We need a disposable tip for our 10 mL hand pipette. Labs use a fresh one for each sample so nothing carries over, and they want them sterile and clear enough to see the liquid. Plan on 5 million a year. It's thrown away after one use, so it has to be cheap: keep it under 6 g. It handles 1 to 10 mL of watery liquids at 4 to 40 C, and a full draw should take no more than about 5 seconds. Keep at least 15 mm of air between the liquid and the pipette, and don't leave drops hanging. It must reach the floor of a 50 mL tube (115 mm deep, 27 mm bore) with the pipette still outside.

The pipette and rack are fixed. The nose is a plain cone, 15.52 mm across at its end, with a 4.35 degree included angle. The ejector sleeve has a flat end, 18.2 to 19.3 mm across, that rests 25.3 mm behind the nose's end and moves 4 mm. The rack has 18.0 mm holes, and the top of its deck is 131 mm above its floor. People load tips straight from the rack. A good seal should need no more than 50 N, but a heavy hand pushes with 67 N and mustn't damage anything. The thumb shouldn't need more than 40 N to eject, even after a push like that. A 2 N sideways touch at the point mustn't loosen it or break the seal.

Most packs get gamma at about 25 kGy; some labs autoclave at 121 C for 20 minutes instead. Gloves and racks get wiped with 70% ethanol. We're a normal labware firm: clean-room moulding, extrusion, blow moulding, thermoforming, welding, printing and assembly, with outside toolmakers, machinists, rubber and filter suppliers and a contract steriliser.

## Design

## What the pipette and the rack already decide

The sleeve rests 25.3 mm behind the nose's end, so the nose can enter the tip by no more than that. I stop it at 24.8 mm, which leaves a 0.5 mm gap to the sleeve. The rack deck is 131 mm above its floor, so what hangs below it must be shorter. I use 129.5 mm, with 20.5 mm of collar above the deck. The tip is therefore 150 mm long, and 35 mm stays outside a 115 mm deep tube.

The load cases are a normal push, which I set at 40 N to stay below the 50 N limit, and a 67 N hard one, both carried into the rack; the ejector's push on the rim; and 2 N sideways at the point. The liquid loads are small: 10 mL weighs 0.1 N, and a 100 mm column of water needs about 1 kPa of suction.

## Getting 10 mL under the nose

The simplest shape is one straight cone from the end to the nose. With a bore growing from about 4 mm to 15 mm over that length, it holds only 9.8 mL, so the liquid would reach the pipette. The rack leaves almost no room to lengthen it below the deck.

I use two tapers instead. A cone runs from the end to a knee 58 mm up, where it is 15 mm across. Above it, a nearly straight barrel widens to 17.4 mm. The room below the nose is then about 14 mL: 3.7 mL in the cone and 10.7 mL in the barrel. A 10 mL fill stands about 99.5 mm high, and the nose at its deepest is at 125.2 mm, so about 26 mm of air remains.

The wall is 0.8 mm at the knee, about 1.1 mm at the top of the barrel and about 0.6 mm near the end.

## The end that fills and drains

The orifice is 2 mm. Drawing 10 mL in 5 s gives 0.64 m/s there, a velocity head of 0.2 kPa. A 1 mm hole would need 3.2 kPa, three times the weight of the column, and the air cushion would lag behind the plunger. At 2 mm the hole is also narrower than water's capillary length of 2.7 mm, which helps the surface stay whole across it.

The hole has a 0.5 mm straight land. Above it, every inside face of the cone and barrel slopes towards the orifice. Outside, a bevel 1.2 mm high reduces the end face to 3.4 mm across, so a drop has only a 0.7 mm wide ring to cling to.

## Two rings on the nose

A socket that matches the nose along its whole length looks natural, but it is too stiff. To stretch a 0.7 mm wall by 0.09 mm on the diameter over 20.5 mm takes a normal force of 2π × 1,400 MPa × 0.7 × 20.5 × 0.045 / 8.3 = 680 N. With friction of 0.23 plus the cone's slope of 0.038, that is a push of about 180 N. At 40 N the stretch would be only 0.02 mm, less than moulding scatter. A single short ring would be soft enough, but the tip could rock on it.

So the nose bears on two closed rings 20.5 mm apart:

- The throat, 17.2 mm across and 1.2 mm below the rim, is the main seal. It sits in a smooth band with no ribs behind it.
- A rounded bead, 15.7 mm across and 21.7 mm down, steadies the nose near its end and backs up the seal.

Between them the socket stays clear of the nose. A 2 N touch at the point puts 2 × 128.3 / 20.5 = 12.5 N on the throat and 14.5 N on the bead.

The nose touches the throat at 23.3 mm deep. Another 1.2 mm stretches the throat by 0.09 mm and the bead by 0.03 mm. I estimate 40 N for this, to be tested. A lead-in 0.5 mm wide and 1 mm high opens the mouth to 18.2 mm, to centre the nose.

## Limiting a heavy hand

A ledge with a 15 mm bore stops the nose at 24.8 mm, overlapping its end by 0.26 mm a side. A nominal tip should land on it at about 58 N, after which more push adds no grip. Even if the ledge took all 67 N, its 12.5 mm² would see 5.4 MPa.

Ejection follows from the same friction. The force to free the tip is (0.23 − 0.038) / (0.23 + 0.038) = 0.72 of the force that gripped it: 29 N after 40 N, and 42 N from the ledge. The sleeve idles 0.8 mm after a normal push, and the tip is free at 2.0 mm of its 4 mm stroke.

## A collar that is soft around and stiff along

The rack needs a shoulder wider than its 18 mm hole. A solid collar of that width would be about 1.5 mm thick at the shoulder against 0.75 mm now. That doubles the hoop stiffness near the bead, and it would be the thickest wall in the moulding, slow to cool.

Instead, 24 ribs stand on a wall of about 0.7 mm. Their flat ends rest on the deck and their crests give gloves a grip. The ribs are 19.3 mm across just below their chamfered tops and draft brings them to 19.0 mm at the ends, which leaves about 0.4 mm of flat on the deck. Starting them flush with the foot of the band, at 19.0 mm, would leave under 0.3 mm. At 67 N the 24 ends share about 5 mm², or 13 MPa.

The rim band flares from 19.0 to 19.3 mm. Its top face matches the sleeve, 18.2 to 19.3 mm across, and sees 1.5 MPa at 48 N.

## Material and moulding

Medical polypropylene is clear enough in these walls, cheap, hardly wetted by water and unharmed by ethanol. Polystyrene is clearer but softens near 100 C, so the autoclave rules it out. Polycarbonate survives, but it costs more and is stiffer, which would raise the mounting force.

Blow moulding would leave the bore uncontrolled, and the seal depends on tenths of a millimetre there. Injection moulding forms the bore on a steel core. At an estimated 12 s a cycle, one impression would need 16,700 hours a year; 16 impressions need about 1,040.

The cavity draws off along the axis, so no seam runs down the barrel. This asks for several things:

- Draft is about 0.5 degrees or more everywhere except the short orifice land and the bead.
- Where cavity inserts meet, at 107.5 and 125.2 mm up, the outside steps outward towards the collar by 0.1 and 0.05 mm a side. The steps show as faint rings.
- The ribs stand 0.15 mm proud of the band's foot, which would trap the cavity there. Two jaws form the band and the chamfered rib tops, and open sideways.
- A flat ring strips the tip off the core by its rim. Only the bead has to stretch, by about 1.7%, because it is just 0.15 mm high.

Gates go into the tops of two opposite ribs, away from the seal and the wetted faces.

## From mould to pack

Nothing is assembled and no parts are bought in, only resin and packaging. Tips are moulded, stripped, gauged for orifice, straightness and socket, racked or bagged, sealed and, for most packs, irradiated.

## Check against the brief

- **Mass under 6 g:** met, 5.0 g (5.54 cm³ at 0.905 g/cm³).
- **10 mL with 15 mm of air:** met, about 26 mm with the nose on the ledge.
- **Reach in a 50 mL tube:** met, with 35 mm outside; the widest point is 19.3 mm in a 27 mm bore.
- **Rack:** met, with 1.5 mm under the point.
- **Draw in 5 s, no hanging drops:** to be tested.
- **Seal within 50 N:** to be tested; estimate 40 N.
- **67 N push:** stresses are low beside the resin's yield of about 30 MPa. The rib ends see 13 MPa; the throat stretches by at most 0.15 mm, so 1,400 × 0.15 / 17.2 = 12 MPa. To be tested.
- **Ejection within 40 N:** 29 N estimated after a normal push, to be tested. Missed after a hard push: 42 N for a nominal tip and 48 N for the tightest.
- **2 N side touch:** to be tested.
- **Gamma and autoclave:** to be tested, above all the socket's roundness after 121 C. Ordinary polypropylene turns brittle in storage after gamma, so a radiation-stabilised medical grade must be specified first.
- **Ethanol wipes, 4 to 40 C:** the resin suits both; grip at 4 and 40 C to be tested.
- **5 million a year:** about 1,040 hours on 16 impressions; the 12 s cycle is to be tested.
- **Clear and cheap:** clear resin in thin walls, clarity to be tested; not costed.

The ejection miss is a trade against scatter. So far I accept sockets from 0.1 mm tight to 0.05 mm loose. Moving the ledge 0.3 mm nearer the rim would lower the grip after a hard push, but the bead of the loosest tip would no longer touch the nose. The tightest tip never reaches the ledge, so its grip is limited only by the push; it still comes free at 3.3 mm of the 4 mm stroke. A tip 0.1 mm loose would hold by the throat alone, with an estimated 3 N, so gauging every cavity is part of the design.

The miss can't stay: before a mould is ordered, the socket must be made softer and held to a narrower range, so that even the tightest accepted tip ejects within 40 N after a 67 N push. The model below still has the stiffer socket; the softer one is to be tested for ejection and the 2 N side touch.

design.py (build123d, millimetres) builds the pieces and their assembly, and ends with product, the parts list, where each made piece names the folder of its shop programs. Its other words: bodies: what moves as one, the first standing still; order: each copy with the way it comes from, and how far; stands: false if it is held, hung or bolted down; yearly: how many are made in a year; spec: the ratings, loads, sizes and flows of such a product.

FILE: design.py
"""10 mL pipette tip: one moulding in clear polypropylene, point down."""

from build123d import *


LENGTH = 150

# Collar: a flared rim band over a thin, ribbed wall
RIM_D, BAND_D, BAND_H = 19.3, 19, 3.8
COLLAR_FOOT_D, COLLAR_H = 17.5, 22
COLLAR_TOP_D = 18.5  # between the ribs, under the band
RIBS, RIB_D, RIB_W, RIB_LENGTH = 24, 19.3, 1.1, 16.7
RIB_CREST_R, RIB_END_R, RIB_ROOT_R, RIB_DRAFT = 0.5, 0.1, 0.2, 0.5
RIB_CHAMFER_H = 0.3

# Barrel, with two faint rings where cavity inserts meet
BARREL_D, KNEE_D, KNEE_Z, KNEE_R = 17.4, 15, 58, 30
RING_D, RING_Z, RING_STEP, STEP_H = 16.6, 107.5, 0.1, 0.2
FINE_RING_D, FINE_RING_Z, FINE_RING_STEP = 17.25, 125.2, 0.05

# Cone and its bevelled end
CONE_END_D, END_D, BEVEL_H, BEVEL_R = 5.3, 3.4, 1.2, 1.5
WALL, END_WALL = 0.8, 0.6  # at the knee, and at the end of the cone
ORIFICE_D, LAND, FUNNEL_H = 2, 0.5, 1.2

# Socket: the nose bears on two closed rings 20.5 apart, so the tip can't rock; no standard covers this size
LEAD_IN_W, LEAD_IN_H, LEAD_IN_R = 0.5, 1, 1
SEAL_D, SEAL_DEPTH = 17.2, 1.2  # the throat, where the lead-in's radius runs out, seals in the smooth band
SOCKET_TOP_D, SOCKET_FOOT_D = 17.15, 15.8  # at the band's foot and at the ledge, both clear of the nose
BEAD_DEPTH = 21.7  # the bead steadies the nose's end, and backs up the seal
BEAD_H, BEAD_R = 0.15, 1  # low enough to strip off the core
SOCKET_DEPTH = 24.8  # a firmly pushed nose lands on the ledge, which limits the grip
LEDGE_D, LEDGE_R = 15, 0.15

# The pipette's nose is taken to be one plain cone of 4.35 degrees; each cavity is gauged to fit it from 0.1 tight to 0.05 loose
NOSE_END_D, NOSE_TAPER = 15.52, 0.076
SEAL_PRESS = 0.09  # stretch of the throat at MOUNT_N, when the bead has 0.03; on the ledge they have 0.12 and 0.06
EJECTOR_GAP = 0.5  # above the rim, with the nose on the ledge; it throws off a tip that is up to 0.14 too tight

# Handling, in N and mm
MOUNT_N, HARD_MOUNT_N, EJECT_N, HARD_EJECT_N = 40, 67, 29, 48
WIPE_N, WEIGHT_N = 0.15, 0.05
DIP_TRAVEL, WIPE_TRAVEL, EJECT_TRAVEL = 5, 10, 4

BAND_Z = LENGTH - BAND_H
RIB_END_Z = BAND_Z - RIB_LENGTH
COLLAR_Z = LENGTH - COLLAR_H
LEDGE_Z = LENGTH - SOCKET_DEPTH
SOCKET_TAPER = (SOCKET_TOP_D - SOCKET_FOOT_D) / (SOCKET_DEPTH - BAND_H)
BEAD_D = SOCKET_FOOT_D + SOCKET_TAPER * (SOCKET_DEPTH - BEAD_DEPTH) - 2 * BEAD_H
SEAT_TRAVEL = round(SEAL_PRESS / NOSE_TAPER, 1)
NOSE_DEPTH = round(SEAL_DEPTH + (SEAL_D + SEAL_PRESS - NOSE_END_D) / NOSE_TAPER, 1)
EJECT_IDLE = round(EJECTOR_GAP + SOCKET_DEPTH - NOSE_DEPTH, 1)
GRIP_AT = [RIB_D / 2, 0, BAND_Z - RIB_LENGTH / 2]
RIM_AT = [BAND_D / 2, 0, LENGTH]
LEDGE_AT = [NOSE_END_D / 2, 0, LEDGE_Z]


def corner(profile, r, z):
    return profile.vertices().sort_by_distance((r, z, 0))[0]


def make_rib():
    with BuildPart() as rib:
        with BuildSketch(Plane.XY.offset(BAND_Z)):
            with Locations((RIB_D / 2, 0)):
                RectangleRounded(2 * RIB_W, RIB_W, RIB_CREST_R, align=(Align.MAX, Align.CENTER))
        extrude(amount=-RIB_LENGTH, taper=RIB_DRAFT)
        fillet(rib.edges().group_by(Axis.Z)[0], RIB_END_R)  # the flat ends bear on the rack, round a hole of 18
    return rib.part


def make_bore():
    """The room inside the tip, from the orifice to the mouth."""
    funnel, knee = (CONE_END_D / 2 - END_WALL, LAND + FUNNEL_H), (KNEE_D / 2 - WALL, KNEE_Z)
    foot, throat = (SOCKET_FOOT_D / 2, LEDGE_Z), (SEAL_D / 2, LENGTH - LEAD_IN_H)
    with BuildPart() as bore:
        with BuildSketch(Plane.XZ) as profile:
            Polygon(
                (0, 0), (ORIFICE_D / 2, 0), (ORIFICE_D / 2, LAND), funnel, knee,
                (LEDGE_D / 2, LEDGE_Z), foot, (SOCKET_TOP_D / 2, BAND_Z), throat,
                (SEAL_D / 2 + LEAD_IN_W, LENGTH), (0, LENGTH), align=None)
            fillet(corner(profile, *funnel), BEVEL_R - END_WALL)
            fillet(corner(profile, *knee), KNEE_R - WALL)
            fillet(corner(profile, *foot), LEDGE_R)
            fillet(corner(profile, *throat), LEAD_IN_R)
            with Locations((BEAD_D / 2 + BEAD_R, LENGTH - BEAD_DEPTH)):
                Circle(BEAD_R, mode=Mode.SUBTRACT)
        revolve(axis=Axis.Z)
    return bore.part


def make_tip():
    rib, bore = make_rib(), make_bore()
    bevel, knee = (CONE_END_D / 2, BEVEL_H), (KNEE_D / 2, KNEE_Z)
    with BuildPart() as tip:
        # Cone, barrel and collar wall
        with BuildSketch(Plane.XZ) as profile:
            Polygon(
                (0, 0), (END_D / 2, 0), bevel, knee,
                (RING_D / 2, RING_Z - STEP_H), (RING_D / 2 + RING_STEP, RING_Z),
                (FINE_RING_D / 2, FINE_RING_Z - STEP_H), (FINE_RING_D / 2 + FINE_RING_STEP, FINE_RING_Z),
                (BARREL_D / 2, COLLAR_Z - STEP_H), (COLLAR_FOOT_D / 2, COLLAR_Z),
                (COLLAR_TOP_D / 2, BAND_Z), (0, BAND_Z), align=None)
            fillet(corner(profile, *bevel), BEVEL_R)
            fillet(corner(profile, *knee), KNEE_R)
        revolve(axis=Axis.Z)

        # Ribs, blended into the wall
        with PolarLocations(0, RIBS):
            add(rib)
        wall = tip.faces().filter_by(GeomType.CONE).filter_by_position(Axis.Z, COLLAR_Z, BAND_Z).sort_by(SortBy.AREA)[-1]
        fillet(wall.edges().filter_by_position(Axis.Z, COLLAR_Z + STEP_H, BAND_Z - STEP_H), RIB_ROOT_R)

        # Chamfer on the rib tops, running down from the band's foot
        with BuildSketch(Plane.XZ):
            Polygon((BAND_D / 2, BAND_Z), (RIB_D / 2, BAND_Z - RIB_CHAMFER_H), (RIB_D, BAND_Z), align=None)
        revolve(axis=Axis.Z, mode=Mode.SUBTRACT)

        # Rim band
        with Locations((0, 0, BAND_Z)):
            Cone(BAND_D / 2, RIM_D / 2, BAND_H, align=(Align.CENTER, Align.CENTER, Align.MIN))

        add(bore, mode=Mode.SUBTRACT)
    return tip.part


def act(name, mate, at, by, curve):
    return {"act": name, "mate": mate, "grip": "Tip-1", "at": at, "by": [by],
            "from": 0, "to": curve[-1][0], "curve": curve, "source": "worked"}


if __name__ == "__main__":
    assembly = Compound(children=[
        Location((0, 0, 0)) * make_tip(),  # Tip-1
    ])

product = {
    "name": "10 mL pipette tip",
    "yearly": 5_000_000,
    "pieces": {"Tip": {"folder": "tip", "material": "PP medical", "finish": "clear"}},  # irradiated after packing, which is left out
    "bodies": {"tip": ["Tip-1"]},
    "order": [{"put": ["Tip-1"]}],
    "stands": False,  # it hangs in a rack, or on the pipette
    "spec": {
        "size": [RIM_D, RIM_D, LENGTH],
        "grams": 5,
        "wetted": ["Tip-1"],
        "meets": ["water", "ethanol", "bleach", "autoclave"],
        "range_c": [4, 121],
        "flows": [{"of": "water", "bar": 0.05, "in": [0, 0, LAND / 2], "out": [0, 0, LENGTH - LEAD_IN_H], "bore": 1.5}],
        "loads": [  # both act all round the tip, not at one point
            {"on": "Tip-1", "newtons": HARD_MOUNT_N, "way": [0, 0, -1], "at": LEDGE_AT},
            {"on": "Tip-1", "newtons": HARD_EJECT_N, "way": [0, 0, -1], "at": RIM_AT},
        ],
        "acts": [  # the hand holds the pipette, whose nose and ejector move the tip
            act("tip on", "10 mL pipette nose", GRIP_AT, "friction of the throat and the bead, as the nose's cone stretches them",
                [[0, 0], [round(NOSE_DEPTH - SEAT_TRAVEL, 1), 0.5], [NOSE_DEPTH, MOUNT_N]]),
            act("lift", "tip rack", GRIP_AT, "its weight",
                [[0, WEIGHT_N], [RIB_END_Z, WEIGHT_N]]),
            act("dip to fill", "tube 50", GRIP_AT, "its weight",
                [[0, -WEIGHT_N], [DIP_TRAVEL, -WEIGHT_N]]),
            act("wipe off", "tube 50", GRIP_AT, "friction of the bevel on the vessel's wall",
                [[0, WIPE_N], [WIPE_TRAVEL, WIPE_N]]),
            act("tip eject", "10 mL pipette nose", RIM_AT, "friction of the throat and the bead on the nose",
                [[0, 0], [EJECT_IDLE, 0], [EJECT_IDLE + 0.1, EJECT_N], [EJECT_IDLE + SEAT_TRAVEL, 0], [EJECT_TRAVEL, 0]]),
        ],
    },
}
